Subject: Welding robot arm for our cell builders

Hello,

We supply welding equipment to companies that build robot welding cells. They want a six-axis hollow-wrist arc-welding arm from us, to bolt into cells of their own design. We expect to take 2,000 a year, and would like to pay about €15,000 each without the control cabinet.

It should carry 8 kg at a reach of 2 m, from the base's axis to the wrist centre. The torch's centre of mass lies up to 100 mm in front of its mounting face and 50 mm off the axis. A 10 kg wire feeder rides at the elbow on four M6 screws, spaced 30 × 44 mm. The torch cable, up to 45 mm thick, must run inside the forearm and out through the tool flange, because cables outside catch on fixtures. The torch mounts take six M4 screws on a 75 mm circle and a 4 mm dowel.

Between seams the arm should move at 180°/s or more about its three main axes and 360°/s at the wrist. The base should turn at least 150° each way. A seam point should repeat within ±0.1 mm.

The cells have steel pedestals 500 mm square, with four M16 studs on a 325 mm square. Cables may leave over the rear edge. The arm should weigh no more than 180 kg, as many pedestals stand on light frames. It works in spatter, smoke and dust, so we need IP54. The cabinet holds 400 V drives for six motors, and connects by one power cable and one data cable.

We understand that you machine, turn, grind, bend, weld and paint in house, and buy in castings of all kinds, forgings, extrusions, mouldings, stampings, composites, gears, heat treatment, electronics and catalogue drives.

Please tell us what you would propose.

Regards

---

**What 2 m costs at the shoulder**

The reach is 160 mm from the base's axis out to axis 2, a link of 890 mm, and a forearm whose wrist centre lies 940 mm along and 240 mm above axis 3. Stretched, that is 160 + 890 + √(940² + 240²) = 2,020 mm.

The worst case is that pose, level, with torch and feeder on. My estimated masses and levers from axis 2 are: link 37 kg at 0.36 m, elbow 28 at 1.0, forearm 14 at 1.55, head 3.5 at 1.9, torch 8 at 2.05 and feeder 10 at 1.0. The sum is 96 kg m, or about 940 N m. A 2.4 kW motor through a 131:1 cycloidal reducer gives 940 N m rated and 2,400 peak; the reducer is rated at 1,200. That leaves nothing for the torch cable and the link's own cables, which aren't in the sum. So it isn't shown to hold: the masses must be worked out from the model, and a stronger motor fitted if they call for it.

This settles the link's material. My aluminium link weighs about 20 kg without the reducer parts that I count with it. The same walls in iron would weigh some 33 kg more, and add 33 × 0.45 × 9.81 ≈ 145 N m, which the motor doesn't have. So every casting beyond axis 2 is of A356, treated to T6 except for the motor and belt covers. Base and column don't load axis 2. There I take ductile iron, which is over twice as stiff as aluminium and cheaper for the same stiffness, and the price aim decided for it. It costs more mass than the request allows, as the check shows.

At 2,000 a year, sand moulds suit the four large castings: base, column, link and elbow housing. The smaller ones, from gear cover to head, repay a gravity die, some of them with sand cores.

**One-sided link, one-sided wrist**

A forked link would hold the elbow from both sides, but its second arm would stand where the motors of axes 2 and 3 sit. I use one link beside the arm. The weight beyond it, 63.5 kg at about 0.2 m aside, twists it by some 125 N m. That puts about 1 MPa of shear on the 6 mm walls of its closed box section, some 150 × 60 mm; A356-T6 bears about 100. The cables run inside that box. At the shoulder 21 M10 screws hold it. At 40 N m each has about 20 kN, so friction carries 21 × 20 × 0.15 × 0.083 = 5.2 kN m against the peak of 2.4.

The wrist has the same question. A fork would reach about 150 mm below the torch's axis; a head hung from a single beam reaches 58 mm, and gets further into corners. The beam also leaves the cable's way open from below.

**Keeping the middle free**

The torch cable wants the centre of axes 4 and 6, and the robot's own cables want the centre of axis 1. A motor in line with any of them would block it, so all three stand aside.

On axis 1 the motor stands on the column and drives a 26:89 spur pair on a hollow 35:1 reducer, about 120:1 in all. A tube of 64 mm bore carries the cables up through it. They have no slack loop; they twist over the stretch from the base's floor to a clamp 140 mm above the deck.

On axis 4 a 400 W motor at the drum's side drives a shaft across the drum, a 20:96 spur pair and a hollow right-angle reducer of 17:1, 82:1 in all. Its bore is 84 mm. A torch tube of 54 mm outside and 50 inside runs through it, and leaves the forearm at a sloping face. The wrist's cables wind round the tube, in the 12.8 mm between it and an acetal liner.

The wrist motors lie along the forearm and beam, not in the head, where axis 5 would have to carry them too. Axis 5 has a belt of 20:32 teeth and a strain-wave reducer of 50:1. Axis 6 has a 5:1 angle head, a belt of 20:40, a shaft through the hollow axis 5 reducer, a mitre pair, and a 14-tooth pinion on a 74-tooth ring gear round the 50 mm bore: 53:1. At the peak of 32 N m that belt pulls 32 / 5.29 / 0.0318 = 190 N.

**Does each axis hold its load?**

Axis 3 needs about 250 N m with the forearm level, and has 320 rated. With the torch's centre 187 mm from the wrist centre, axis 5 carries 8 × 9.81 × 0.187 = 14.7 N m, plus about 1.4 for the head, against 18. The remaining 1.9 must cover the torch cable's weight and stiffness, to be measured on a real one; if it doesn't, axis 5 needs a lower gear. Axis 4 also turns the beam and its motors, some 10 kg at about 80 mm from its line, so under 25 N m in all, and has 45. Axis 6 sees 8 × 9.81 × 0.05 = 3.9 against 12. Axis 1 carries no weight on a level pedestal, only acceleration.

The fastest motor is that of axis 6: 630°/s through 52.9:1 is 5,550 rpm, and axis 5 at full speed can add 430 / 6 × 10 = 720. I ask its supplier for 6,300.

**Bought parts, and one that isn't on the shelf**

Motors, reducers with their main bearings, belts and seals are bought. Axes 1 and 2 share a motor type, and axes 2 and 3 a spline sleeve. Each motor has a brake and a resolver. A second encoder on each joint would see the gearing's errors, but six of them with their cables don't fit the price. I know of no stock unit with the axis 4 reducer's bore and input; it must be made to order or built here.

**One power cable, one data cable**

A folded sheet-steel box behind the base takes both plugs. A converter board in it reads all six resolvers, so that one data cable is enough. The cable set is made up and tested on the bench, and goes in as one piece.

**Building and serving it**

Base and column are joined on an open stand that leaves the underside free. Then come the axis 1 motor, the axis 2 drive, the link, and the elbow with the forearm on it. The cable set is laid in before the torch tube and wrist close its way. The head's gear play is set with shims and an eccentric bush before the wrist is bolted on. The axis 6 motor with its belt, the covers, the box's lid and the oil come last. The arm ships folded, and I draw it so. The torch cable pulls straight through its tube, but a new cable set means taking off the wrist and the tube, because it has no plugs on its way.

**Check against the request**

- Payload of 8 kg with a 10 kg feeder: not shown, and to be tested once the cables' loads on axes 2 and 5 are worked out. Stretched out level, axis 2 needs about all of its rated 940 N m, on estimated masses without cables; axes 3, 4 and 6 have a margin.
- Reach: met, 2,020 mm.
- Torch cable of 45 mm: partly met. It has 50 mm clear in tube, bush and flange, but between the forearm's sloping face and the head it lies open under the beam for some 350 mm. No fixed guard can enclose it there, as it swings out beside the beam when axis 5 tilts; a trial with a real cable has to show how far. Will the buyer accept this stretch in the open? If not, it takes another wrist.
- Torch and feeder screws: met: six M4 on 75 mm with a 4 mm dowel hole, and four M6 at 30 × 44 mm.
- Speed: to be tested with the full load. The drives are laid out for 210°/s on the slowest main axis and 430 on the slowest wrist axis. But 210 / 6 × 131 is 4,600 rpm, and the axis 2 motor gives its 2.4 kW at 9 N m, or 2,550 rpm; beyond that it works on its short-time reserve. Whether this carries the load at 180°/s has to be worked out from its torque curve, and the motor enlarged if not.
- Base turn: met, 170° each way.
- Repeating within ±0.1 mm: to be tested. The axis 1 spur pair has 0.08 mm of play at 89 mm radius; through 35:1 that is 0.05 mm at full reach, before the reducer's own. Axis 6 has about 4 minutes of arc, or 0.06 mm at 50 mm off its axis.
- Pedestal: met; the base stands on about 433 × 384 mm, and takes the four studs. The connector box hangs 110 mm over the rear edge, where the cables may leave.
- Mass of 180 kg: missed. I estimate 204 kg with cables. Column and base must both be cast in A356: at 62% less weight, shedding 24 kg takes 24 / 0.62 = 39 kg of iron, more than the column has alone. Their walls have to be worked out anew for stiffness and for the blows on the buffers' seats, and the mass with them, since thicker walls eat into that saving; the price will rise.
- IP54: to be tested.
- Supply: met, with one power and one data connector; a stud can take a separate earth conductor as well.
- Price: not costed; suppliers' offers have to settle it before release. Shared motors and sleeves, and no second encoders serve it; aluminium for base and column doesn't.

Three more weak spots come from my own choices, and the first two can't stay. The end buffers of axes 2 and 3 take an overrun at jogging speed only, and after a harder hit they are replaced and the arm inspected. Buffers and seats, those of axis 1 too, must be sized to stop the fully loaded arm from full speed, which has to be calculated and tested, and may cost some travel. Near the ends of travel the motor cables flex on about 36 mm radius at axis 3, where 54 is usual, and 12 against 15 at axis 4, so longer loops or thinner cables must ease these bends first. Then their life needs a test, also under the 170° twist over some 0.4 m at axis 1. And the axis 4 reducer is a special.

The model below still has the old buffers, the tight cable bends and the iron castings. I won't release it until the buffers, the bends and the weight are put right, the loads on axes 2 and 5 and the price are settled, and the buyer has accepted the torch cable's open stretch.

design.py (build123d, millimetres) builds the pieces and their assembly, and ends with product, the parts list, where each made piece names the folder of its shop programs. Part 1 of 5:

FILE: design.py
"""Six-axis hollow-wrist welding robot, 8 kg at a reach of 2 m, folded for transport."""
import math
from bisect import bisect
from collections import namedtuple
from functools import cache
from itertools import accumulate

from build123d import *


# ---- Axes
A2_OUT, A2_UP, LINK, A4_OFFSET, ARM, FLANGE = 160, 450, 890, 240, 940, 80
POSE = {"A1": 0, "A2": -156, "A3": 172, "A4": 90, "A5": 95}
RANGE = {"A1": (-170, 170), "A2": (-185, 65), "A3": (-120, 180), "A4": (-165, 165), "A5": (-115, 140)}
OVERRUN = 3  # from the end of the range to the buffers of axes 2 and 3
MASTERING = {"A2": -80, "A3": 90}  # with the other axes at 0, a gauge pin enters both links at axes 1 to 3, and a gauge key at axes 4 to 6
GAUGE_PIN, GAUGE_KEY = 6, 4

# ---- Shop sizes
STOCK = 3  # machining allowance on castings
LEAD = 0.8  # lead-in chamfer of seats
SLIP, WIDE_SLIP = 0.04, 0.1  # play of a small and of a large pilot, off the shaft
PITCH = {3: 0.5, 4: 0.7, 5: 0.8, 6: 1, 8: 1.25, 10: 1.5, 12: 1.75, 14: 1.5, 17: 1, 20: 1.5, 23: 1}  # ISO 261; fine from M14, for plugs, glands and sockets
CLEAR = {3: 3.4, 4: 4.5, 5: 5.5, 6: 6.6, 8: 9, 10: 11, 12: 13.5}  # ISO 273

# ---- Base and connector box
FOOT_REAR, FOOT_FRONT, FOOT_HALF, FOOT_T, ANCHOR = -222, 198, 192, 22, 162.5
BASE_TOP, BASE_ROOF, BASE_REAR, TUNNEL_HALF, TUNNEL_TOP = 160, 142, -235, 120, 150
BOX_SEAM, BOX_REAR, BOX_LOW, BOX_TOP, BOX_T = -290, -360, 5, 210, 1.5
Entry = namedtuple("Entry", "length window screws cables")  # split cable entry frames for the cut-outs of size 24 B and 10 B; place and size of their grommets
BOX_ENTRY, WEB_ENTRY = Entry(147, 112, 130, [(-18, 18.5), (18, 15.5)]), Entry(98, 65, 83, [(-24, 7.2), (-8, 4.4), (8, 4.4), (24, 6.1)])
ENTRY_W, ENTRY_T, WINDOW_W, ENTRY_SCREWS, BOX_WINDOW = 58, 17, 36, 32, 92
BASE_COVER_D, BASE_COVER_AT, BASE_COVER_PCD = 336, 14, 322
GUARD_T = 3
GUARD_SCREWS = [(-208, y, BOX_TOP - GUARD_T) for y in (-92, 92)]
BOX_POSTS = [(BASE_REAR, y, z) for y in (-102, 102) for z in (25, 190)]
BASE_PLUGS = [(194, 0, z) for z in (38, 126)]  # the lower one drains axis 1, the upper one closes the cross drilling
OIL_PORT, OIL_PORT_RING, DOWNPIPE = (96, 0), 10, (172, 0, BASE_TOP - 2)  # the oil's way from the reducer to that drain
BASE_EARTH, EARTH_BAR_UP, EARTH_BAR, EARTH_WAYS, EARTH_PITCH = (BASE_REAR, 86, 56), 24, 10, 7, 9
EARTH_BAR_HOLES = [(-40, 0), (40, 0)]
STOP_X, STOP_FLOOR, STOP_LEDGE, STOP_L, STOP_W, STOP_CORNER = -214, 152, 164, 150, 22, 6.5  # pocket for the dog and the two buffers of axis 1
DOG_L, DOG_H, DOG_NOSE, DOG_REACH = 56, 54.7, 18, 34  # the lug meets the dog at 172 degrees

# ---- Axis 1 and column
A1_RIM, A1_RIM_LOW, COLUMN_LOW, A1_PILOT, A1_CASE_PCD = 300, 183, 201, 250, 278
A1_PILOT_L = 27  # the column is bored past it, so that the reducer seats on its rim alone
A1_CARRIER_PCD, A1_CARRIER_TURN, A1_SPIGOT, TUBE_COLLAR, TUBE_SEAT = 164, 20, 100, 82, 152
A1_MODULE, A1_PINION, A1_WHEEL, A1_RATIO, A1_GEAR_LOW = 2, 26, 89, 35, 262
A1_MOTOR_WAY, A1_MOTOR_TURN, DECK, LEDGE = 79, 21, 308, 250
CLAMP_AT, CLAMP_TURN = (-64, -147, LEDGE), -23
A1_FILL = (-82, 48, DECK)  # oil goes in until it covers the centre gear, which is seen from here
A1_GAUGE_R, A1_GAUGE_WAY, A1_GAUGE_LOW = 166, 143, 218
A2_BUFFER_AT, A2_BUFFER_H = (-2, -128, 275), 45

# ---- Axis 2; heights along the axis count from the arm's plane toward the link
DRUM_D, A2_SEAT, A2_RIM, A2_RIM_T, A2_PILOT, A2_CASE_PCD = 272, 80, 262, 18, 206, 232
A2_CASE_ANGLES = [a + half for half in (0, 180) for a in (-31, -22, -13, -4, 5, 14, 64, 73, 105, 114)]
A2_JACK_ANGLES, A3_JACK_ANGLES, JACK_HOLE = [-49, -40, 131, 140], [24, 204], 6.8  # for the screws that push a reducer off its pilot
A2_OUTPUT_D, A2_FACE, A2_OUTPUT_PCD, A2_MOTOR_FACE, A2_RATIO = 188, 144, 166, -4, 131
A2_OUTPUT_ANGLES = [third + 14 * k for third in (0, 120, 240) for k in range(-3, 4)]
A2_GAUGE_R, A2_GAUGE_WAY = 142, 42
FRONT_BUFFER, HORN_FACE = (32, 20, 8), (112, -136, 137)  # across, high, stud; its seat as the link sees it at its forward stop

# ---- Link arm: X from axis 2 to axis 3, Z outward
LINK_FACE, LINK_PARTING, LINK_WALL, LINK_HUB2, LINK_HUB3, CUP2_FLOOR, CUP3_FLOOR = 238, 195, 7, 122, 88, 162, 122
LINK_END2, LINK_END3 = 119, 101
CUP_BLEND, CLUSTER_PAD, CLUSTER_PAD_H = 4, 23, 3
LINK_WIDTHS = [(110, 120), (240, 110), (360, 98), (480, 87), (600, 81), (700, 82), (800, 91)]
LINK_CROWN = [(-135, 194), (60, LINK_FACE, 600), (700, LINK_FACE, 300), (1005, 143)]
LINK_BELLY = [(1005, LINK_HUB3 - STOCK), (815, LINK_HUB3 - STOCK, 40), (640, 168, 250), (205, 168, 200), (102, LINK_HUB2 - STOCK, 30), (-135, LINK_HUB2 - STOCK)]
LINK_PADS, LINK_CLAMPS, CLAMP_ROOF = (231, 640), (185, 682), 222
LINK_DIMPLES = [(85, -101, LINK_FACE - 5), (113, 91, LINK_FACE - 5), (778, 73, 209)]
CONDUIT_D, CONDUIT_GAP, CLAMP_BORE, CLAMP_SCREWS, CLAMP_L, CLAMP_W, CLAMP_H, CLAMP_PLATE_T = 16.5, 20, 15.5, 48, 64, 18, 13, 3
SADDLE_H, NEST = 15, 3  # a link clamp's saddle, and the cast rim that locates it

# ---- Axis 3
BARREL_D, A3_SEAT, A3_RIM, A3_RIM_T, A3_PILOT, A3_CASE_PCD = 194, 54, 192, 13, 152, 174
A3_CASE_ANGLES = [a + quarter for quarter in (0, 90, 180, 270) for a in (14, 34, 45, 64, 74, 85)]
A3_OUTPUT_D, A3_FACE, A3_MOTOR_FACE, A3_MOTOR_TURN, A3_RATIO = 130, 102, -14, 15, 101
A3_CLUSTER = [(52, -35), (52, -19), (52, 19), (52, 35), (37, -24), (37, 0), (37, 24)]  # radius, angle
A3_GAUGE_R = 108
BLOCK_FROM, BLOCK_TO, BLOCK_HALF, BLOCK_LOW, BLOCK_TOP, STOP_DRAFT = 120, 168, 20, 90, 107, 4
KEEL_FROM, KEEL_TO, KEEL_ASIDE, KEEL_ROOT = 132, 174, 30, 135  # the link's keel, as the stop block sees it
A3_BUFFER, A3_BUFFER_R, A3_BUFFER_Z = (25, 15, 6), 152, 101  # across, high, stud

# ---- Elbow housing and axis 4: X along the forearm, Z away from axis 3
DRUM_REAR, DRUM_NOSE, WEB_HALF, ELBOW_WALL, REAR_PCD = 140, 358, 80, 6, 202
EGG_X, EGG_Z, EGG_R, EGG_NOSE_R, EGG_FACE, EGG_FLOOR, EGG_COVER_T, CONE_TIP, CONE_DISH = 277, -40, 89, 50, 115, 99, 10, 180, 1
A4_MODULE, A4_PINION, A4_WHEEL, A4_RATIO, A4_MOTOR_FACE = 1.25, 20, 96, 17, 102
A4_REAR, A4_SEAT, A4_FACE, A4_CASE_D, A4_CASE_PCD, A4_OUTPUT_D, A4_OUTPUT_PCD, A4_BORE = 240, 318, 363, 172, 154, 130, 104, 84
A4_OUTPUT_REAR, LINER_WALL, LINER_END = A4_REAR + 4, 2, 386
FITTING_AT, FITTING_TURN, FITTING_LEAN, FITTING_SCREWS = (206, -100, -144), 56, 20, 64
PINION_SEAL, WHEEL_SEAL = (12, 22, 7), (12, 22, 5)
PINION_SEAL_AT, WHEEL_SEAL_AT = EGG_FLOOR - 7.5, EGG_FLOOR - 13.5

# ---- Forearm: rows of x, half width, bottom, top, fullness above and below, height of the widest line
NECK, JOINT, SEAM, GASKET, COVER_WALL = 360, 655, 102, 1, 3.5
FOAM, ARCH_FOAM, ARCH_GAP = 1.5, 2, 1.3  # the gaskets before the covers squeeze them, and the gap at a cover's end
FOREARM_ROWS = [(NECK - STOCK, 80, -80, 80, 2, 2, 0), (408, 80, -80, 80, 2, 2, 0), (428, 80, -80, 87, 2, 2, 0), (437, 80, -80, 103, 2.1, 2, 0),
                (448, 80, -80, 117, 2.4, 2, 0), (466, 80, -80, 136, 2.9, 2, 0), (495, 79, -80, 160, 3.4, 2, 0), (560, 76, -80, 180, 4, 2, 0),
                (610, 71, -80, 182, 4.5, 2, 0), (JOINT + STOCK, 65, -80, 182, 5, 2, 0)]
FOREARM_ROOM = [(382, 72, -72, 72, 2, 2, 0), (414, 74, -74, 74, 2, 2, 0), (436, 74, -74, 80, 2, 2, 0), (448, 74, -74, 96, 2.1, 2, 0),
                (470, 74, -74, 126, 2.8, 2, 0), (500, 73, -74, 152, 3.4, 2, 0), (560, 70, -74, 174, 4, 2, 0), (JOINT - 22, 62, -74, 176, 4.6, 2, 0)]
SLOPE_X, SLOPE, PLATE_T, TORCH_TUBE, TORCH_BORE = 612, 41, 3, 54, 50
PLATE_SCREWS = [(u, side * v) for u, v in ((44, 50), (-20, 58), (-82, 34)) for side in (-1, 1)]
BRIDGE = 632.5
MOTOR_COVER_END = BRIDGE - ARCH_GAP
MOTOR_COVER_ROWS = [(440, 6, 106), (443, 21, 112), (450, 39, 120), (466, 60, 128), (495, 70, 135), (560, 70, 144), (610, 67, 149), (JOINT + STOCK, 63, 152)]
MOTOR_COVER_SCREWS = [(456, 0), (543, -65), (543, 65), (621, -61), (621, 61)]

# ---- Wrist beam
WRIST_ROWS = [(JOINT - STOCK, 65, 36, 151, 2.2, 7, 106), (682, 57, 50, 153, 2.2, 7, 118), (718, 48, 58, 156, 2.2, 7, 132), (785, 51, 58, 157, 2.2, 7, 133),
              (860, 60, 59, 155, 2.2, 7, 120), (ARM, 65, 65, 145, 2.3, 6, 106), (980, 55, 66, 136, 2.4, 6, 104), (1005, 38, 67, 127, 2.9, 5, 104),
              (1017, 21, 69, 122, 3.4, 4, 104), (1022, 6, 74, 118, 3.4, 3, 104)]
WRIST_ROOM = [(JOINT + 12, 42, 54, 146, 2.2, 6, 116), (690, 42, 58, 148, 2.2, 7, 122), (718, 42, 63, 150, 2.2, 7, 132), (785, 45, 63, 151, 2.2, 7, 133),
              (860, 54, 63, 148, 2.2, 7, 120), (ARM, 59, 70, 137, 2.3, 6, 106), (978, 49, 71, 126, 2.3, 6, 104), (1001, 33, 72, 116, 2.3, 5, 104),
              (1014, 10, 76, 109, 2.3, 3, 104)]
BELT_COVER_START, SEAM_HIGH, SEAM_LOW, SEAM_FALL, SEAM_LEVEL, SEAM_R = 706, 127, 101, 795, 940, 200
BELT_COVER_EDGE = BELT_COVER_START + 0.6
BELT_COVER_SCREWS = [(x, side * y) for x, y in ((718, 38), (822, 51), (890, 58), (1008, 30)) for side in (-1, 1)]
NOSE_BOSS = 12  # round the two foremost screws
JOINT_SCREWS = [(JOINT, y, z) for y in (-52, 52) for z in (66, 92)]
JOINT_T, BOSS_D, BOSS_LOW = 9, 122, 58
A5_SEAT, A5_PILOT, A5_CASE_PCD, A5_TOP, A5_RATIO = 78, 90, 100, 98, 50
BELT_PITCH, BELT_W, MOTOR_TEETH, A5_TEETH, A6_TEETH = 5, 10, 20, 32, 40  # HTD 5M
A5_MOTOR_X, A6_MOTOR_X, A5_BELT_LOW, A6_BELT_LOW = ARM - 184.8, ARM - 374.7, 106, 120.5  # belts of 500 and 900
EAR_DROP, EAR_HOLES = 22, [(x, y) for x in (-10, 10) for y in (-29, 29)]

# ---- Head: Z along axis 6 from the wrist centre, X along axis 5
HEAD_TOP, HEAD_FACE, CAP_FACE, CAP_FLATS, CAP_D, CAP_PCD = 57, 62, 75, 115, 132, 120
CAP_ANGLES = [corner + a for corner in (45, 135, 225, 315) for a in (-12, -4, 4, 12)]
HEAD_DISC, HEAD_DISC_LOW = 121, 50
HEAD_PCD, A5_OUTPUT_THREADS, HEAD_SCREW_SEAT = 62, 16, 39  # the output face of a size 20 hollow strain wave unit
CAP_RING, CAP_CORD, CAP_RING_ROOM, CAP_GROOVE_W = 109, 1.5, 1.15, 2  # the O-ring that shuts the gear room under the cap
HEAD_BACK, FLANGE_D, FLANGE_PCD, TOOL_PCD = 27, 85, 63, 75
RING_SPIGOT, RING_HUB, RING_TEETH, SPUR_TEETH, SPUR_MODULE, SPUR_SHIFT, RING_LOW, RING_HIGH = 55, 56, 74, 14, 1, 0.3, 42, 54
CROSS_SHAFT = SPUR_MODULE * (RING_TEETH + SPUR_TEETH) / 2
CROSS_BEARINGS = (18, 30.5)  # ball bearing and needle cup
BUSH_REAR, BUSH_STEP, BUSH_FRONT, BUSH_D, BUSH_NECK, ECCENTRIC, ACCESS_CAP = 16, 28, 41, 22, 19, 0.2, -34  # the cross shaft's eccentric bush
ROLLER_BORE, ROLLER_D, ROLLER_W, ROLLER_AT = 70, 86, 8, 56  # crossed-roller ring 7008
BEVEL_MODULE, BEVEL_TEETH, BEVEL_FACE, BEVEL_ROOM = 2, 13, 6, 40

# ---- Servomotors: square, body, resolver cap, pilot, bolt circle, screw, shaft, its length, plug
Motor = namedtuple("Motor", "side length cap pilot pcd screw shaft reach plug")
LARGE = Motor(126, 235, 45, 110, 130, 8, 22, 46, 26)
MEDIUM = Motor(96, 160, 36, 80, 100, 6, 22, 46, 26)
SMALL = Motor(60, 100, 28, 50, 70, 4, 14, 30, 20)
MOTOR_FLANGE, MOTOR_PILOT_H = 12, 3.5  # flanges after IEC 60072
THIN_CORD, THIN_DEPTH, THIN_WIDTH = 2, 1.5, 2.7  # O-rings of the motors and the cable tube, and their rooms

# ---- Frames of the links
X, Y, Z = Vector(1, 0, 0), Vector(0, 1, 0), Vector(0, 0, 1)
ON_A2 = Pos(A2_OUT, 0, A2_UP) * Rot(90, 0, 0)
ON_LINK = ON_A2 * Rot(0, 0, -POSE["A2"])
ON_ARM = Pos((ON_LINK * Pos(LINK, 0, 0)).position) * Rot(0, POSE["A2"] + POSE["A3"], 0) * Pos(0, 0, A4_OFFSET)
IN_A3 = Pos(0, 0, -A4_OFFSET) * Rot(90, 0, 0)
IN_A4 = Plane.YZ.location
IN_EGG = Pos(EGG_X, 0, EGG_Z) * Rot(90, 0, 0)
IN_A5 = Pos(ARM, 0, 0) * Rot(0, 0, -POSE["A5"])
IN_SLOPE = Pos(SLOPE_X, 0, 0) * Rot(0, -SLOPE, 0) * Rot(180, 0, 0)
IN_FITTING = Pos(FITTING_AT) * Rot(90, 0, 0) * Rot(0, 0, FITTING_TURN)
HEAD_TO_A5 = Plane(origin=(0, 0, 0), x_dir=Z, z_dir=X).location
ON_HEAD = ON_ARM * IN_A5 * HEAD_TO_A5
ON_A1_PINION = Rot(0, 0, A1_MOTOR_WAY) * Pos(A1_MODULE * (A1_PINION + A1_WHEEL) / 2, 0, 0)
ON_A1_MOTOR = Pos(ON_A1_PINION.position + Z * DECK) * Rot(0, 0, 180 + A1_MOTOR_TURN) * Rot(180, 0, 0)
ON_A2_MOTOR = ON_A2 * Pos(0, 0, A2_MOTOR_FACE) * Rot(0, 0, 90)
IN_A3_MOTOR = IN_A3 * Pos(0, 0, A3_MOTOR_FACE) * Rot(0, 0, A3_MOTOR_TURN)
A4_CENTRES = A4_MODULE * (A4_PINION + A4_WHEEL) / 2
IN_A4_MOTOR = IN_EGG * Pos(-A4_CENTRES, 0, -A4_MOTOR_FACE) * Rot(0, 0, -90)
ON_CLAMP = Pos(CLAMP_AT) * Rot(0, 0, CLAMP_TURN)
DECK_HOLES, BRACKET_HOLES = [(-19, -11), (-19, 11)], [(-27, -8), (-27, 8)]
ON_BOX_ENTRY = Plane((BASE_REAR, 0, BOX_WINDOW), x_dir=Y, z_dir=-X).location
ON_EARTH_BAR = Plane((BASE_REAR, 0, EARTH_BAR_UP), x_dir=Y, z_dir=-X).location
ON_DECK_BRACKET = Rot(0, 0, 10) * Pos(-40, 0, DECK)
IN_DRUM_BRACKET = Pos(A4_REAR, 0, 41) * Plane(origin=(0, 0, 0), x_dir=-Z, z_dir=-X).location
IN_WEB_ENTRY = Plane((172, WEB_HALF + 8, -160), x_dir=X, z_dir=Y).location
AT_REAR_STOP, AT_FRONT_STOP = ON_A2 * Rot(0, 0, OVERRUN - RANGE["A2"][0]), ON_A2 * Rot(0, 0, -OVERRUN - RANGE["A2"][1])
BLOCK_WAY = sum(RANGE["A3"]) / 2
IN_BLOCK = IN_A3 * Rot(0, 0, BLOCK_WAY)


# ================================================================ Modelling aids
def polar(r, angle):
    return r * math.cos(math.radians(angle)), r * math.sin(math.radians(angle))


def circle_of(pcd, angles, start=0):
    """Points on a bolt circle: at the angles given, or so many evenly spaced."""
    return [polar(pcd / 2, a + start) for a in ([360 * k / angles for k in range(angles)] if isinstance(angles, int) else angles)]


def spots(frame, points, height=0):
    return [(frame * Pos(u, v, height)).position for u, v in points]


def way(frame, direction=Z):
    return (frame * Pos(direction)).position - frame.position


def outline(points):
    """A face through corners (u, v) or (u, v, radius)."""
    with BuildSketch() as sketch:
        with BuildLine():
            Polyline(*[p[:2] for p in points], close=True)
        make_face()
        for u, v, radius in (p for p in points if len(p) > 2):
            fillet(sketch.vertices().sort_by_distance((u, v, 0))[0], radius)
    face = sketch.face()
    return face if face.normal_at().Z > 0 else -face


def turned(profile, frame=Location()):
    """A profile of (radius, height) revolved about the frame's Z."""
    with BuildPart() as part:
        revolve(Plane.XZ * outline(profile), Axis.Z)
    return frame * part.solid()


def prism(shape, low, high, frame=Location(), draft=0):
    """An outline drawn from one height to another along the frame's Z, narrowing by the draft."""
    face = outline(shape) if isinstance(shape, list) else shape
    with BuildPart() as part:
        extrude(face if face.normal_at().Z > 0 else -face, abs(high - low), taper=draft)
        if (high < low) != (part.part.center().Z < 0):
            mirror(about=Plane.XY, mode=Mode.REPLACE)
    return frame * Pos(0, 0, low) * part.solid()


def oblong(u0, u1, v0, v1, radius=None):
    return [(u, v, radius) if radius else (u, v) for u, v in ((u0, v0), (u1, v0), (u1, v1), (u0, v1))]


def block(x0, x1, y0, y1, z0, z1):
    return Solid.make_box(x1 - x0, y1 - y0, z1 - z0, Plane((x0, y0, z0)))


def rod(d, start, along, length):
    return Solid.make_cylinder(d / 2, length, Plane(start, z_dir=along))


def ring(bore, d, low, high):
    return [(bore / 2, low), (d / 2, low), (d / 2, high), (bore / 2, high)]


def softened(solid, radius, toward):
    """The solid with the edges of its end face rounded."""
    return solid.fillet(radius, solid.faces().sort_by(Axis((0, 0, 0), toward))[-1].edges())


def blend(radius, solid):
    """Joins a solid to the part that is being built, with a fillet where they meet."""
    add(solid)
    fillet(edges(Select.NEW), radius)


SIDE = Plane.XZ.location  # outlines in x and z, heights toward -y


def section(x, y0, y1, z0, z1, above, below, mid, slope):
    """The outline across X: two superellipse halves that lean in from the widest line."""
    y, half, edges = (y0 + y1) / 2, (y1 - y0) / 2, []
    for high, power in ((z1 - mid, above), (z0 - mid, below)):
        lean = min(slope * abs(high), 0.6 * half)
        turns = [k * math.pi / 400 for k in range(401)]
        rise = [abs(math.sin(t)) ** (2 / power) if 0 < k < 400 else 0 for k, t in enumerate(turns)]
        fine = [Vector(x, y + (half - lean * r) * math.copysign(abs(math.cos(t)) ** (2 / power), math.cos(t)), mid + high * r) for t, r in zip(turns, rise)]
        run = [0, *accumulate((b - a).length for a, b in zip(fine, fine[1:]))]
        places = [(bisect(run, s := run[-1] * k / 16) - 1, s) for k in range(1, 16)]
        points = [fine[0], *(fine[i] + (fine[i + 1] - fine[i]) * ((s - run[i]) / (run[i + 1] - run[i])) for i, s in places), fine[-1]]
        ways = [Vector(0, -lean, sign * high).normalized() * (run[-1] / 16) for sign in (1, -1)]
        edges.append(Edge.make_spline(points, ways, parameters=list(range(17)), scale=False))
    return Wire(edges)


def evened(rows, step):
    """Rows at even steps, on curves that pass through the given ones and never overshoot them."""
    steps = [math.hypot(b[0] - a[0], max(abs(v - u) for u, v in zip(a[1:5], b[1:5]))) for a, b in zip(rows, rows[1:])]
    rates = [[(v - u) / h for u, v in zip(a, b)] for a, b, h in zip(rows, rows[1:], steps)]
    slopes = [rates[0], *([2 * p * q / (p + q) if p * q > 0 else 0 for p, q in zip(a, b)] for a, b in zip(rates, rates[1:])), rates[-1]]
    out, count = [], min(max(round(sum(steps) / step), 16), 48)
    for i in range(count):
        s, k = i * sum(steps) / (count - 1), 0
        while k < len(steps) - 1 and s > steps[k]:
            s, k = s - steps[k], k + 1
        t, h = s / steps[k], steps[k]
        out.append([(1 + 2 * t) * (1 - t) ** 2 * a + t * (1 - t) ** 2 * h * p + t * t * (3 - 2 * t) * b + t * t * (t - 1) * h * q for a, b, p, q in zip(rows[k], rows[k + 1], slopes[k], slopes[k + 1])])
    return out


def lofted(rows, draft=1.5, at=Plane.XY, step=12):
    """A smooth solid along X through rows of x, half width (or y0, y1), bottom, top, fullness above and below, widest line."""
    rows = evened([r if len(r) == 8 else (r[0], -r[1], *r[1:]) for r in rows], step)
    return Solid.make_loft([at * section(*r, math.tan(math.radians(draft))) for r in rows])


# ---- Machined features. A seat or flat is given by its floor, a hole by its mouth; "out" points to the tool.
Cut = namedtuple("Cut", "kind name at out size depth inner lead along", defaults=(0, 0, None))
POINT = math.tan(math.radians(20)) / 2  # height of a 140 degree drill point, in diameters


def seat(name, at, out, d, rise, inner=0, lead=0):
    return Cut("seat", name, [Vector(p) for p in at], out, d, rise, inner, lead)


def flat(name, at, out, along, length, width, radius, rise):
    return Cut("flat", name, [Vector(p) for p in at], out, (length, width, radius), rise, along=along)


def drilled(name, at, out, d, depth):
    return Cut("drill", name, [Vector(p) for p in at], out, d, depth)


def reamed(name, at, out, d, depth):
    return Cut("ream", name, [Vector(p) for p in at], out, d, depth, depth + 2)


def tapped(name, at, out, m, depth, drill_to=0):
    return Cut("tap", name, [Vector(p) for p in at], out, m, depth, drill_to or depth + 3 * PITCH[m])


def gauge_notch(frame, radius, angle, floor, rise, length=12):
    """A groove for the gauge key, from a radius outward."""
    return flat("gauge notch", spots(frame, [polar(radius + length / 2, angle)], floor), way(frame), way(frame, Vector(polar(1, angle))), length, GAUGE_KEY, 1.6, rise)


def entry_window(entry):
    return oblong(-entry.window / 2, entry.window / 2, -WINDOW_W / 2, WINDOW_W / 2, 4)


def entry_holes(entry):
    return oblong(-entry.screws / 2, entry.screws / 2, -ENTRY_SCREWS / 2, ENTRY_SCREWS / 2)


def pilot_drill(cut):
    return {"tap": round(cut.size - PITCH.get(cut.size, 0) + 0.01, 1), "ream": cut.size - 0.2, "drill": cut.size}[cut.kind]


def cutter(cut):
    """What one feature takes away, about its own origin."""
    if cut.kind == "flat":
        length, width, radius = cut.size
        return prism(oblong(-length / 2, length / 2, -width / 2, width / 2, radius), 0, cut.depth + 0.5)
    r = cut.size / 2
    if cut.kind == "seat":
        mouth = [(r, cut.depth - cut.lead), (r + 2 * cut.lead, cut.depth + cut.lead)] if cut.lead else [(r, cut.depth + 0.5)]
        return turned([(cut.inner / 2, 0), (r, 0), *mouth, (cut.inner / 2, mouth[-1][1])])
    d, deep = pilot_drill(cut), cut.inner or cut.depth
    wider = [(d / 2, -cut.depth), (r, -cut.depth)] if cut.inner else []
    return turned([(0, -deep - POINT * d), (d / 2, -deep), *wider, (r, 1), (0, 1)])


def machine(cuts):
    """Takes the features off the part that is being built."""
    for holes in (False, True):
        tools = [(cut, cutter(cut)) for cut in cuts if holes == (cut.kind not in ("seat", "flat"))]
        if tools:
            add([Plane(p, x_dir=cut.along, z_dir=cut.out).location * tool for cut, tool in tools for p in cut.at], mode=Mode.SUBTRACT, clean=False)


def motor_seat(name, frame, motor, face_d, rise, wall):
    """Face, pilot bore and four threads for a flanged motor; where it closes an oil room, a recess for its O-ring."""
    out, recess = -way(frame), THIN_DEPTH * (motor is not SMALL)
    return [seat(name + " face", spots(frame, [(0, 0)]), out, face_d, rise, motor.pilot - 10),
            *[seat(name + " O-ring", spots(frame, [(0, 0)], recess), out, motor.pilot + 2 * THIN_WIDTH, recess, motor.pilot - 10)] * bool(recess),
            seat(name + " pilot", spots(frame, [(0, 0)], wall), out, motor.pilot, wall - recess, motor.pilot - 10, LEAD / 2),
            tapped(name + " screws", spots(frame, circle_of(motor.pcd, 4, 45)), out, motor.screw, 1.5 * motor.screw + 3)]


O = [(0, 0)]


# ================================================================ Base
A1_GAUGE = polar(A1_GAUGE_R, A1_GAUGE_WAY)


@cache
def base_skin():
    with BuildPart() as skin:
        add(prism(oblong(FOOT_REAR, FOOT_FRONT, -FOOT_HALF, FOOT_HALF, 32), -STOCK, FOOT_T, draft=2))
        add(turned([(0, 0), (160, 0), (127, BASE_TOP + STOCK), (0, BASE_TOP + STOCK)]))
        on_foot = skin.edges().filter_by_position(Axis.Z, FOOT_T - 0.1, FOOT_T + 0.1).sort_by(SortBy.LENGTH)
        fillet(on_foot[-1], 36)  # the flare
        fillet(skin.faces().filter_by(Plane.XY).sort_by(Axis.Z)[1].outer_wire().edges(), 3)
        blend(6, softened(prism([(90, -30, 12), (196.5, -22, 12), (196.5, 22, 12), (90, 30, 12)], 5, BASE_TOP - 2, draft=1), 5, Z))  # front rib
        blend(10, softened(prism(oblong(BASE_REAR - 20, -20, -TUNNEL_HALF - 2, TUNNEL_HALF + 2), -STOCK, TUNNEL_TOP, draft=1), 9, Z))  # cable tunnel
        wall = [(BASE_REAR - 20, 118), (-212, 118, 10), (-190, 92, 10), (-198, STOP_L / 2 - 4, 4), (STOP_X - STOP_W / 2 + 4, STOP_L / 2 - 4, 6)]
        add(prism([*wall, *[(p[0], -p[1], *p[2:]) for p in wall[::-1]]], 120, BOX_TOP, draft=1))  # rear wall
        add(softened(prism(oblong(BASE_REAR, -186, -STOP_L / 2 - 8, STOP_L / 2 + 8, 6), 140, STOP_LEDGE, draft=2), 2, Z))  # ledge round the stop's pocket
        add(turned([(0, 140), (12, 140), (10, BASE_TOP + STOCK), (0, BASE_TOP + STOCK)], Pos(A1_GAUGE)))  # gauge pad
        split(bisect_by=Plane.YZ.offset(BASE_REAR - STOCK))
    return skin.solid()


@cache
def base_room():
    with BuildPart() as room:
        add(turned([(0, -10), (172, -10), (171, 11, 6), (152, 14, 10), (123, BASE_ROOF - STOCK, 10), (36, BASE_ROOF - STOCK), (36, BASE_TOP + 10), (0, BASE_TOP + 10)]))
        add(prism(oblong(-112, 112, 9, TUNNEL_TOP - 8, 12), BASE_REAR + 16, -70, IN_A4))
        add(prism(entry_window(BOX_ENTRY), -20, 10, ON_BOX_ENTRY))
        add(softened(prism(oblong(OIL_PORT[0] - 16, 160, -14, 14, 12), BASE_ROOF, BASE_PLUGS[1][2] - 14, draft=2), 6, -Z), mode=Mode.SUBTRACT)  # rib for the oil way
        add(turned([(36, BASE_ROOF - STOCK), (122, BASE_ROOF - STOCK), (122, BASE_TOP), (36, BASE_TOP)]), mode=Mode.SUBTRACT)
    return room.solid()


ANCHORS = [(x, y) for x in (-ANCHOR, ANCHOR) for y in (-ANCHOR, ANCHOR)]
ANCHOR_SEAT = FOOT_T - 2
A1_CARRIER_HOLES = circle_of(A1_CARRIER_PCD, 9, A1_CARRIER_TURN)
BASE_COVER_HOLES = circle_of(BASE_COVER_PCD, [-120, -60, 0, 60, 120])
HERE, FLIP = Location(), Rot(180, 0, 0)


def base_cuts():
    return [flat("sole", [(-20, 0, 0)], -Z, X, 480, 430, 42, STOCK),
            seat("carrier screw seats", spots(HERE, A1_CARRIER_HOLES, BASE_ROOF), -Z, 24, STOCK + 1),
            seat("cover seat", [(0, 0, BASE_COVER_AT)], -Z, BASE_COVER_D + 2, 5, 286),
            tapped("cover screws", spots(HERE, BASE_COVER_HOLES, BASE_COVER_AT), -Z, 5, 8, 9.5),
            reamed("locating holes", [(side * ANCHOR, -side * 130, 0) for side in (-1, 1)], -Z, 12, 13),
            seat("top face", [(0, 0, BASE_TOP)], Z, 262, STOCK, 60),
            seat("gauge pad", [(*A1_GAUGE, BASE_TOP)], Z, 24, STOCK),
            reamed("gauge hole", [(*A1_GAUGE, BASE_TOP)], Z, GAUGE_PIN, 10),
            flat("stop pocket", [(STOP_X, 0, STOP_FLOOR)], Z, Y, STOP_L, STOP_W, STOP_CORNER, BOX_TOP - GUARD_T - STOP_FLOOR),
            flat("guard face", [(-215, 0, BOX_TOP - GUARD_T)], Z, Y, 270, 70, 26, STOCK),
            seat("carrier pilot", [(0, 0, TUBE_SEAT + 3.5)], Z, A1_SPIGOT, BASE_TOP - TUBE_SEAT - 3.5, 60, LEAD),
            seat("tube seat", [(0, 0, TUBE_SEAT)], Z, TUBE_COLLAR, 3.5, 60, 0.5),
            seat("anchor seats", spots(HERE, ANCHORS, ANCHOR_SEAT), Z, 34, 3),
            drilled("anchor holes", spots(HERE, ANCHORS, 0), -Z, 18, FOOT_T + 1),
            drilled("carrier screws", spots(HERE, A1_CARRIER_HOLES, BASE_TOP), Z, CLEAR[12], 22),
            seat("oil port O-ring", [(*OIL_PORT, BASE_TOP - THIN_DEPTH)], Z, OIL_PORT_RING + 5, THIN_DEPTH),
            drilled("oil port", [(*OIL_PORT, BASE_TOP)], Z, 8, BASE_TOP - BASE_PLUGS[1][2]),
            tapped("downpipe", [DOWNPIPE], Z, 14, 14, DOWNPIPE[2] - BASE_PLUGS[0][2]),
            tapped("guard screws", GUARD_SCREWS, Z, 6, 12),
            flat("box face", [(BASE_REAR, 0, 104)], -X, Y, 280, 244, 26, STOCK),
            tapped("box posts", BOX_POSTS, -X, 6, 10),
            tapped("entry screws", spots(ON_BOX_ENTRY, entry_holes(BOX_ENTRY)), -X, 5, 18),
            tapped("earth screw", [BASE_EARTH], -X, 6, 10),
            tapped("earth bar screws", spots(ON_EARTH_BAR, EARTH_BAR_HOLES), -X, 5, 11),
            seat("plug seats", BASE_PLUGS, X, 22, 4),
            *[tapped("plug", [at], X, 14, 14.5, at[0] - end + 2) for at, end in zip(BASE_PLUGS, (DOWNPIPE[0], OIL_PORT[0]))]]


def make_base():
    with BuildPart() as part:
        add(base_skin())
        add(base_room(), mode=Mode.SUBTRACT)
        machine(base_cuts())
    return part.part


# ================================================================ Rotating column
UPRIGHT = Plane(origin=(0, 0, 0), x_dir=Z, z_dir=Y)
UPRIGHT_ROWS = [(212, 30, 140, -70, 50, 2.5, 2.5, 0), (255, 36, 149, -92, 56, 2.5, 3, 0), (290, 44, 164, -88, 34, 2.5, 4, 0),
                (325, 50, 205, -78, 12, 2.5, 5, 0), (365, 50, 246, -74, 5, 2.5, 5, 0), (410, 44, 262, -70, 4, 2.5, 5, 0)]
UPRIGHT_ROOM = [(232, 50, 132, -62, 40, 2.5, 2.5, 0), (260, 50, 140, -78, 42, 2.5, 3, 0), (292, 56, 153, -76, 20, 2.5, 4, -10),
                (327, 60, 190, -67, 0, 2.5, 4, -20), (367, 60, 215, -62, -6, 2.5, 4, -25)]
EYE_AT = (228, -34, 586)
A2_FILL = ((A2_OUT, -42, A2_UP + 131), Z)
A2_DRAIN = ((A2_OUT, -A2_MOTOR_FACE, A2_UP - 110), Y)
SIDE_PORT, FRONT_PORT = ((45, -146, 256), -Y), ((*polar(148, -12), 242), Vector(polar(1, -12)))  # they serve axis 1 when the robot hangs on a wall
ON_HORN = AT_FRONT_STOP * Plane(HORN_FACE, x_dir=X, z_dir=Y).location


@cache
def column_skin():
    mx, my = ON_A1_PINION.position.X, ON_A1_PINION.position.Y
    with BuildPart() as skin:
        add(turned([(0, COLUMN_LOW - STOCK), (148, COLUMN_LOW - STOCK), (148, 262, 40), (116, DECK + STOCK, 14), (0, DECK + STOCK)], Rot(0, 0, 90)))
        blend(10, lofted(UPRIGHT_ROWS, at=UPRIGHT, step=8))
        blend(6, turned([(0, A2_MOTOR_FACE - STOCK), (DRUM_D / 2, A2_MOTOR_FACE - STOCK, 7), (DRUM_D / 2 - 3, A2_SEAT + STOCK), (0, A2_SEAT + STOCK)], ON_A2 * Rot(0, 0, 170)))
        add(turned([(0, 236), (48, 236, 10), (86, 286, 8), (86, DECK + STOCK), (0, DECK + STOCK)], Pos(mx, my) * Rot(0, 0, -90)))  # pinion housing
        blend(6, prism([(EYE_AT[0] - 21, -2, 4), (EYE_AT[0] - 19, -54, 17), (EYE_AT[0] + 19, -54, 17), (EYE_AT[0] + 21, -2, 4)], 545, EYE_AT[2] + 2))  # boss for a lifting eye
        add(softened(prism(oblong(120, A2_GAUGE_R + 10, -13, 13, 6), 1, 26, ON_A2 * Rot(0, 0, A2_GAUGE_WAY), 3), 4, -Y))  # gauge boss
        blend(3, prism(oblong(130, A1_GAUGE_R + 10, -10, 10, 9), A1_GAUGE_LOW, A1_GAUGE_LOW + 18, Rot(0, 0, A1_GAUGE_WAY), 2))  # gauge ear
        blend(4, softened(prism(oblong(28, 80, 241, 271, 8), 80, 148, SIDE, 2), 2, -Y))  # oil boss
        blend(4, prism(oblong(-12, 12, -33, 40, 8), -13.5, 2, ON_CLAMP))  # lug for the conduit clamp
        add(prism(oblong(-25, 25, -14, 20, 5), -30, 2, Pos(A2_BUFFER_AT)))  # seat of the rear buffer
        add(prism(oblong(-17, 22, -16, 50, 8), 0, -28, ON_HORN, 2))  # horn for the front buffer
    return skin.solid()


@cache
def column_rooms():
    mx, my = ON_A1_PINION.position.X, ON_A1_PINION.position.Y
    with BuildPart() as pot:
        add(turned([(0, COLUMN_LOW - 10), (A1_PILOT / 2 - STOCK, COLUMN_LOW - 10), (A1_PILOT / 2 - STOCK, 229), (140, 231, 5), (140, 260, 30), (114, DECK - 12, 8),
                    (38, DECK - 12), (38, DECK + 10), (0, DECK + 10)], Rot(0, 0, 90)))
        add(block(-130, 84, -160, -102, 220, 320) - rod(A1_PILOT - 2 * STOCK + 1, (0, 0, 200), Z, 32.5), mode=Mode.SUBTRACT)
        add(ON_DECK_BRACKET * rod(36, (-22, 0, 0), -Z, 20), mode=Mode.SUBTRACT)  # keeps the bracket's screws out of the oil
        add(lofted(UPRIGHT_ROOM, at=UPRIGHT) - turned([(0, -60), (DRUM_D / 2 + 9, -60), (DRUM_D / 2 + 9, 6), (DRUM_D / 2 - 1, 20), (DRUM_D / 2 - 1, 140), (0, 140)], ON_A2))
        add(turned([(LARGE.pilot / 2 - 6, 286), (84, 286), (84, DECK), (LARGE.pilot / 2 - 6, DECK)], Pos(mx, my)) - rod(76, (0, 0, 280), Z, 40), mode=Mode.SUBTRACT)
        add(turned([(0, 245), (42, 245, 6), (LARGE.pilot / 2 - STOCK, 260), (LARGE.pilot / 2 - STOCK, DECK + 10), (0, DECK + 10)], Pos(mx, my) * Rot(0, 0, 90)))
    drum = turned([(0, -15), (LARGE.pilot / 2 - STOCK, -15), (LARGE.pilot / 2 - STOCK, 20), (84, 20, 4), (90, 6, 4), (126, 6, 8), (125, 52, 5), (A2_PILOT / 2 - STOCK, 54),
                   (A2_PILOT / 2 - STOCK, A2_SEAT + 10), (0, A2_SEAT + 10)], ON_A2)
    return pot.solid(), drum - rod(32, A2_FILL[0], -Z, 14) - softened(rod(28, EYE_AT, -Z, 38), 6, -Z)


A1_CASE_HOLES = circle_of(A1_CASE_PCD, 24, 7.5)
A2_CASE_HOLES = circle_of(A2_CASE_PCD, A2_CASE_ANGLES)
CLAMP_HOLES = [(0, -CLAMP_SCREWS / 2), (0, CLAMP_SCREWS / 2)]
BUFFER_HOLES = [(-12, 0), (12, 0)]


def column_cuts():
    return [seat("reducer face", [(0, 0, COLUMN_LOW)], -Z, 304, STOCK, 236),
            seat("reducer pilot", [(0, 0, COLUMN_LOW + A1_PILOT_L + STOCK)], -Z, A1_PILOT, A1_PILOT_L + STOCK, 236, LEAD),
            tapped("reducer screws", spots(HERE, A1_CASE_HOLES, COLUMN_LOW), -Z, 10, 19),
            seat("drum face", spots(ON_A2, O, A2_SEAT), -Y, 276, STOCK + 2, 190),
            seat("drum pilot", spots(ON_A2, O, 52), -Y, A2_PILOT, A2_SEAT - 52, 190, LEAD),
            tapped("drum screws", spots(ON_A2, A2_CASE_HOLES, A2_SEAT), -Y, 10, 19),
            *motor_seat("A2 motor", ON_A2_MOTOR, LARGE, 272, 14, 25),
            *motor_seat("A1 motor", ON_A1_MOTOR, LARGE, 180, STOCK, 10),
            flat("bracket seat", spots(ON_DECK_BRACKET, [(-15, 0)]), Z, way(ON_DECK_BRACKET, Y), 82, 32, 11, STOCK),
            seat("seal seat", [(0, 0, DECK - 2)], -Z, 84, 20, 70, LEAD),
            tapped("bracket screws", spots(ON_DECK_BRACKET, DECK_HOLES), Z, 5, 11),
            flat("ledge", [(-70, -152, LEDGE)], Z, Y, 84, 80, 11, 62),
            flat("buffer seat", spots(Pos(A2_BUFFER_AT), [(-9, -4)]), Z, X, 74, 40, 11, 36),
            tapped("clamp and buffer screws", spots(ON_CLAMP, CLAMP_HOLES) + spots(Pos(A2_BUFFER_AT), BUFFER_HOLES), Z, 6, 15.5, 17),
            seat("eye face", [EYE_AT], Z, 84, 2),
            tapped("eye thread", [EYE_AT], Z, 12, 24, 28),  # for an eyebolt DIN 580 M12
            reamed("A1 gauge hole", [(*A1_GAUGE, A1_GAUGE_LOW)], -Z, GAUGE_PIN, 19),
            reamed("A2 gauge hole", spots(ON_A2, [polar(A2_GAUGE_R, A2_GAUGE_WAY)], 1), Y, GAUGE_PIN, 26),
            *[c for (at, out), deep in (((A1_FILL, Z), 20), (SIDE_PORT, 48), (A2_FILL, 20), (A2_DRAIN, 20)) for c in (seat("plug seat", [at], out, 22, 6), tapped("plug", [at], out, 14, 17.5, deep))],
            tapped("front port", FRONT_PORT[:1], FRONT_PORT[1], 14, 16, 19),
            tapped("front buffer", [ON_HORN.position], way(ON_HORN), FRONT_BUFFER[2], 18.5, 21)]


def make_column():
    with BuildPart() as part:
        add(column_skin())
        add(column_rooms(), mode=Mode.SUBTRACT)
        machine(column_cuts())
    return part.part


# ================================================================ Link arm
def link_plan(inset, height):
    """The link seen along its axes: two round ends and a waisted flank."""
    a, b = polar(LINK_END2 - inset, 93), Vector(LINK, 0) + polar(LINK_END3 - inset, 96)
    with BuildSketch() as plan:
        with BuildLine():
            flank = Spline(a, *[(x, w - inset) for x, w in LINK_WIDTHS], b, tangents=(polar(1, 3), polar(1, 6)))
            mirror(flank, Plane.XZ)
            ThreePointArc(a, (inset - LINK_END2, 0), (a[0], -a[1]))
            ThreePointArc(b, (LINK + LINK_END3 - inset, 0), (b.X, -b.Y))
        make_face()
    return Pos(0, 0, height) * plan.face()


AT_A3 = Pos(LINK, 0, 0)
BLOCK_AT_STOPS = {side: AT_A3 * Rot(0, 0, BLOCK_WAY - end - side * OVERRUN) for side, end in zip((-1, 1), RANGE["A3"])}
KEEL_SEATS = [frame * Pos(A3_BUFFER_R, -side * KEEL_ASIDE, KEEL_ROOT) * Rot(-side * STOP_DRAFT, 0, 0) * Pos(0, 0, A3_BUFFER_Z - KEEL_ROOT) * Rot(-side * 90, 0, 0) for side, frame in BLOCK_AT_STOPS.items()]


@cache
def link_skin():
    with BuildPart() as skin:
        loft([link_plan(22, 80), link_plan(0, LINK_PARTING), link_plan(22, 2 * LINK_PARTING - 80)])
        add(prism(LINK_CROWN + LINK_BELLY, -150, 150, SIDE), mode=Mode.INTERSECT)
        flanks = skin.faces().filter_by(GeomType.BSPLINE)
        fillet([e for e in skin.edges() if sum(e in f.edges() for f in flanks) == 1], 7)
        corners = [p for side, frame in BLOCK_AT_STOPS.items() for p in spots(frame, [(u, -side * KEEL_ASIDE) for u in (KEEL_FROM, KEEL_TO)[::side]])]
        blend(3, prism([(p.X, p.Y, 6) for p in corners], KEEL_ROOT, LINK_HUB3 - STOCK, draft=STOP_DRAFT))  # keel for the buffers of axis 3
        add(softened(prism(oblong(-25, 25, A2_BUFFER_H, A2_BUFFER_H + 26, 6), 174, 115, AT_REAR_STOP.inverse() * SIDE * Pos(A2_BUFFER_AT[::2]), 1.5), 2, -Z))  # nose for the rear buffer
    return skin.solid()


def link_groove():
    return rod(70, (LINK_PADS[0], 0, LINK_FACE + 33), X, LINK_PADS[1] - LINK_PADS[0])


@cache
def link_room():
    with BuildPart() as room:
        crown = [(40, LINK_FACE - 14), (130, LINK_FACE - 14), (150, CLAMP_ROOF), (250, CLAMP_ROOF), (280, LINK_FACE - LINK_WALL - 1), (590, LINK_FACE - LINK_WALL - 1), (620, CLAMP_ROOF), (715, CLAMP_ROOF), (830, 186)]
        belly = [(830, CUP3_FLOOR + 6), (742, CUP3_FLOOR + 6, 60), (642, 168 + LINK_WALL, 250), (200, 168 + LINK_WALL, 100), (160, CUP2_FLOOR + 4, 60), (40, CUP2_FLOOR + 4)]
        add(prism(crown + belly, -150, 150, SIDE))
        flank = [(50, 46), (116, 46, 10), (135, 108, 20), *[(x, w - LINK_WALL - 3) for x, w in LINK_WIDTHS[1:-1]], (748, 69, 15), (762, 46, 8), (820, 46)]
        add(prism([*flank, *[(p[0], -p[1], *p[2:]) for p in flank[::-1]]], 100, 250), mode=Mode.INTERSECT)  # cable way
        cup2 = Solid.make_loft([Wire.make_circle(r, Plane((x, 0, z))) for x, r, z in ((0, 98, CUP2_FLOOR + 2), (4, 106, LINK_FACE + 12))])
        cup3 = Solid.make_loft([Wire([Edge.make_ellipse(a, b, Plane((x, 0, z)))]) for x, a, b, z in ((LINK - 6, 84, 76, CUP3_FLOOR - CLUSTER_PAD_H), (LINK - 20, 116, 90, LINK_FACE + 12))])
        add([softened(cup2, 4, -Z), softened(cup3, 8, -Z)])
        add([turned(ring(0, CLUSTER_PAD, CUP3_FLOOR - CLUSTER_PAD_H, CUP3_FLOOR + 2), AT_A3 * Pos(p)) for p in A3_OUTPUT_HOLES], mode=Mode.SUBTRACT)  # pads under the screws
        for x in LINK_CLAMPS:  # nests for the clamps
            rim, nest = (prism(oblong(-CLAMP_W / 2 - more, CLAMP_W / 2 + more, -CLAMP_L / 2 - more, CLAMP_L / 2 + more, more), *heights, Pos(x, 0, CLAMP_ROOF), 30) for more, heights in ((10, (1, -NEST)), (3, (-NEST, 0))))
            add(rim - nest, mode=Mode.SUBTRACT)
    return room.solid()


A2_OUTPUT_HOLES = circle_of(A2_OUTPUT_PCD, A2_OUTPUT_ANGLES)
A3_OUTPUT_HOLES = [polar(r, a + third) for third in (0, 120, 240) for r, a in A3_CLUSTER]
LINK_GAUGES = [(*polar(A2_GAUGE_R, A2_GAUGE_WAY + MASTERING["A2"]), 128), (LINK - A3_GAUGE_R, 0, 105)]
LINK_CLAMP_HOLES = [(x, y) for x in LINK_CLAMPS for _, y in CLAMP_HOLES]

def link_cuts():
    return [seat("shoulder hub", [(0, 0, LINK_HUB2)], -Z, 330, STOCK, 150),
            seat("shoulder pilot", [(0, 0, A2_FACE)], -Z, A2_OUTPUT_D, A2_FACE - LINK_HUB2, 0, LEAD),
            seat("elbow hub", [(LINK, 0, LINK_HUB3)], -Z, 280, STOCK, 0),
            seat("elbow pilot", [(LINK, 0, A3_FACE)], -Z, A3_OUTPUT_D, A3_FACE - LINK_HUB3, 0, LEAD),
            seat("shoulder floor", [(0, 0, CUP2_FLOOR)], Z, 183, 3),
            seat("shoulder recess", [(0, 0, CUP2_FLOOR - 2)], Z, 142, 2),
            drilled("shoulder screws", spots(HERE, A2_OUTPUT_HOLES, A2_FACE), -Z, CLEAR[10], 19),
            seat("elbow screw seats", spots(AT_A3, A3_OUTPUT_HOLES, CUP3_FLOOR), Z, CLUSTER_PAD + 3, 3),
            drilled("elbow screws", spots(AT_A3, A3_OUTPUT_HOLES, A3_FACE), -Z, CLEAR[8], 21),
            flat("pads", [(x, 0, LINK_FACE - 3) for x in LINK_PADS], Z, Y, 70, 24, 5.5, 4),
            tapped("pad threads", [(x, y, LINK_FACE - 3) for x in LINK_PADS for y in (-17, 17)], Z, 6, 15, 17),
            seat("clamp screw seats", spots(HERE, LINK_CLAMP_HOLES, LINK_FACE - 7), Z, 18, 8),
            drilled("clamp screws", spots(HERE, LINK_CLAMP_HOLES, LINK_FACE - 7), Z, CLEAR[6], 11),
            seat("datum spots", LINK_DIMPLES, Z, 22, 8),
            seat("gauge spots", LINK_GAUGES, -Z, 14, 8),
            reamed("gauge holes", LINK_GAUGES, -Z, GAUGE_PIN, 10),
            flat("keel", [(LINK - A3_BUFFER_R, 0, LINK_HUB3)], -Z, Y, 120, 50, 11, STOCK),
            *[tapped("buffer threads", [frame.position], way(frame), A3_BUFFER[2], 14) for frame in KEEL_SEATS]]


def link_recess():
    """The cored recess that the shoulder pilot is milled from."""
    return turned([(0, LINK_HUB2 - 10), (A2_OUTPUT_D / 2 - STOCK, LINK_HUB2 - 10), (A2_OUTPUT_D / 2 - STOCK - 2, A2_FACE - STOCK, 4), (0, A2_FACE - STOCK)])


@cache
def link_shell():
    with BuildPart() as shell:
        add(link_skin())
        add(link_room(), mode=Mode.SUBTRACT)
        fillet(edges(Select.NEW), CUP_BLEND)  # the rims of both cups
    return shell.solid()


def make_link_arm():
    with BuildPart() as part:
        add(link_shell())
        add([link_groove(), link_recess()], mode=Mode.SUBTRACT)
        machine(link_cuts())
    return part.part


# ================================================================ Elbow housing
def egg(inset):
    """Outline of the spur stage's housing, about the wheel."""
    turn = 90 + math.degrees(math.asin((EGG_R - EGG_NOSE_R) / A4_CENTRES))
    a, b = Vector(polar(EGG_R - inset, turn)), Vector(polar(EGG_NOSE_R - inset, turn)) - X * A4_CENTRES
    with BuildSketch() as sketch:
        with BuildLine():
            ThreePointArc((a.X, -a.Y), (EGG_R - inset, 0), a)
            Line(a, b)
            ThreePointArc(b, (inset - EGG_NOSE_R - A4_CENTRES, 0), (b.X, -b.Y))
            Line((b.X, -b.Y), (a.X, -a.Y))
        make_face()
    return sketch.face()


EGG_SCREWS = [*circle_of(2 * EGG_R - 16, [-102, -68, -34, 0, 34, 68, 102]), (-59, 58), (-59, -58), *[(u - A4_CENTRES, v) for u, v in circle_of(2 * EGG_NOSE_R - 16, [124, 180, 236])]]
EGG_DOWELS = circle_of(2 * EGG_R - 16, [-85, 85])
WEB = [(-20, -141, 20), (118, -141, 25), (150, -80, 20), (170, -20, 20), (330, -20, 20), (330, -105, 20), (215, -222, 300), (48, -326, 20), (-20, -290, 20)]
WEB_ROOM = [(56, -150, 4), (124, -150, 10), (166, -66), (302, -66), (302, -121, 10), (210, -216, 300), (98, -285, 4), (104, -230, 60), (90, -184, 60)]
WEB_SLOPE = 45.5
WEB_OUT = way(Rot(0, -WEB_SLOPE, 0), -Z)
A3_PLUGS = spots(IN_A3_MOTOR, [(0, -59), (0, 59)])  # fill and drain
ELBOW_PLUGS = [((268, 0, 104), Z)]  # gives access to the A4 reducer's own oil screw
IN_LEVEL_PLUG = IN_EGG * Pos(-A4_CENTRES, 0) * Rot(0, 0, 208)  # square to the wall, midway between two of the cover's screws
GEAR_OIL_PLUGS = [(spots(frame, [at], EGG_FLOOR + 7)[0], out)  # level and drain of the spur stage, forearm level
                  for frame, at, out in ((IN_LEVEL_PLUG, (EGG_NOSE_R + 0.5, 0), way(IN_LEVEL_PLUG, X)), (IN_EGG, (-5, -EGG_R - 0.5), -Z))]
A3_GAUGE_WAY = 180 + MASTERING["A3"]
WEB_CORNER, WEB_WAY = Vector(WEB[5][0], 0, WEB[5][1]), WEB_OUT.cross(-Y)
WEB_PLUGS = [WEB_CORNER + WEB_WAY * along - WEB_OUT for along in (46, 112)]  # they close the holes of the core


@cache
def elbow_skin():
    with BuildPart() as skin:
        add(turned([(0, DRUM_REAR - STOCK), (109, DRUM_REAR - STOCK), (105, 304, 25), (90, 341, 3), (83, 342), (82, DRUM_NOSE + STOCK), (0, DRUM_NOSE + STOCK)], IN_A4 * Rot(0, 0, -90)))
        add(softened(prism(WEB, 0, WEB_HALF + 2, SIDE, 1.5), 12, -Y) + softened(prism(WEB, 0, -WEB_HALF - 2, SIDE, 1.5), 12, Y))
        blend(6, turned([(0, -92), (BARREL_D / 2, -92, 8), (BARREL_D / 2 + 3, 0), (BARREL_D / 2 - 2, WEB_HALF + 4), (0, WEB_HALF + 4)], IN_A3))
        add([prism(oblong(a, b, -2, 2, 1.9), -1, 0.8, Plane(WEB_CORNER, x_dir=WEB_WAY, z_dir=WEB_OUT).location, 20) for a, b in ((10, 33), (59, 99))])  # parting bead
        add(turned([(0, A3_SEAT + STOCK), (101, A3_SEAT + STOCK), (112, 100), (0, 100)], IN_A3), mode=Mode.SUBTRACT)  # room for the link's hub
        add([prism([(0, 0), polar(160, a), polar(160, b)], A3_SEAT + STOCK, 100, IN_A3) for a, b in ((-80, -24), (56, 112))], mode=Mode.SUBTRACT)
        add(prism(egg(-1), 84, EGG_FACE + STOCK, IN_EGG, 1.5))
        add(prism(egg(-1), 84, 40, IN_EGG, 12) & block(DRUM_REAR, 335, -100, 0, -150, 80))
        ramp = prism([(BLOCK_FROM, 50), (BLOCK_TO, 50), (BLOCK_TO, BLOCK_TOP), (A3_BUFFER_R, BLOCK_TOP, 10), (BLOCK_FROM, BLOCK_LOW)], -30, 30, SIDE)  # follows the link's belly
        blend(4, IN_BLOCK * (prism(oblong(BLOCK_FROM, BLOCK_TO, -BLOCK_HALF, BLOCK_HALF, 7), 60, 110, draft=STOP_DRAFT) & ramp))  # stop block
        add(prism(oblong(88, A3_GAUGE_R + 10, -10, 10, 9), A3_SEAT - 22, A3_SEAT - 2, IN_A3 * Rot(0, 0, A3_GAUGE_WAY), 2))  # gauge ear
        add(prism(oblong(-WEB_ENTRY.length / 2 - 3, WEB_ENTRY.length / 2 + 3, -ENTRY_W / 2 - 3, ENTRY_W / 2 + 3, 8), -12, 2, IN_WEB_ENTRY, 5))  # pad of the cable entry
        blend(4, prism(oblong(-26, 26, -44, 44, 12), -30, 2, IN_FITTING, 3))  # pad of the conduit fitting
        blend(6, turned([(0, 30), (50, 30), (48, -STOCK), (0, -STOCK)], IN_A4_MOTOR))
        add(prism(oblong(8, 82, -24, 44, 8), -150, -135, draft=5))  # feeder pad
        blend(2.5, prism(oblong(152, 190, -22, 22, 6), 100, 113, draft=5))  # pad for the hose holder
        blend(4, turned([(0, 95), (19, 95), (16, 108), (0, 108)], Pos(ELBOW_PLUGS[0][0][:2])))
    return skin.solid()


@cache
def elbow_rooms():
    with BuildPart() as room:
        add(turned([(0, DRUM_REAR - 10), (93, DRUM_REAR - 10), (93, 158), (102, 164, 4), (99, 296, 10), (92, A4_SEAT - 12), (A4_CASE_D / 2 - STOCK, A4_SEAT - 10), (A4_CASE_D / 2 - STOCK, A4_SEAT - STOCK),
                    (67, A4_SEAT - STOCK), (67, DRUM_NOSE + 10), (0, DRUM_NOSE + 10)], IN_A4 * Rot(0, 0, -90)))
        add(block(DRUM_REAR - 20, 400, -89, 89, -130, 96), mode=Mode.INTERSECT)
        add(prism(WEB_ROOM, ELBOW_WALL - WEB_HALF - 1, WEB_HALF + 1 - ELBOW_WALL, SIDE))
        add(turned([(0, A3_SEAT - 5), (107, A3_SEAT - 5), (120, 100), (0, 100)], IN_A3), mode=Mode.SUBTRACT)
        add([prism(oblong(-15, 19, -24, 24, 9), -40, 12, IN_FITTING), prism(entry_window(WEB_ENTRY), -20, 12, IN_WEB_ENTRY)])
        add(IN_EGG * rod(38, (0, 0, WHEEL_SEAL_AT - 4), Z, 20) - rod(A4_CASE_D + 4, (A4_REAR, 0, 0), X, 100), mode=Mode.SUBTRACT)  # boss for the wheel shaft's seal
    barrel = turned([(0, -100), (90, -100), (88, A3_MOTOR_FACE - STOCK, 8), (MEDIUM.pilot / 2 - STOCK, A3_MOTOR_FACE - STOCK), (MEDIUM.pilot / 2 - STOCK, 6), (91, 6, 6), (91, 25, 5),
                     (A3_PILOT / 2 - STOCK, 27), (A3_PILOT / 2 - STOCK, A3_SEAT + 10), (0, A3_SEAT + 10)], IN_A3)
    return room.solid(), barrel, softened(prism(egg(15), EGG_FACE + 10, EGG_FLOOR, IN_EGG, 3), 3, Y)


A3_CASE_HOLES = circle_of(A3_CASE_PCD, A3_CASE_ANGLES)
A4_DOWEL_WAY = 207.5
A4_CASE_HOLES, A4_DOWEL = circle_of(A4_CASE_PCD, 8, 5), circle_of(A4_CASE_PCD, [A4_DOWEL_WAY])
REAR_HOLES = circle_of(REAR_PCD, 8, 22.5)
FITTING_HOLES = [(0, -FITTING_SCREWS / 2), (0, FITTING_SCREWS / 2)]
PINION_SPOT = [(-A4_CENTRES, 0)]
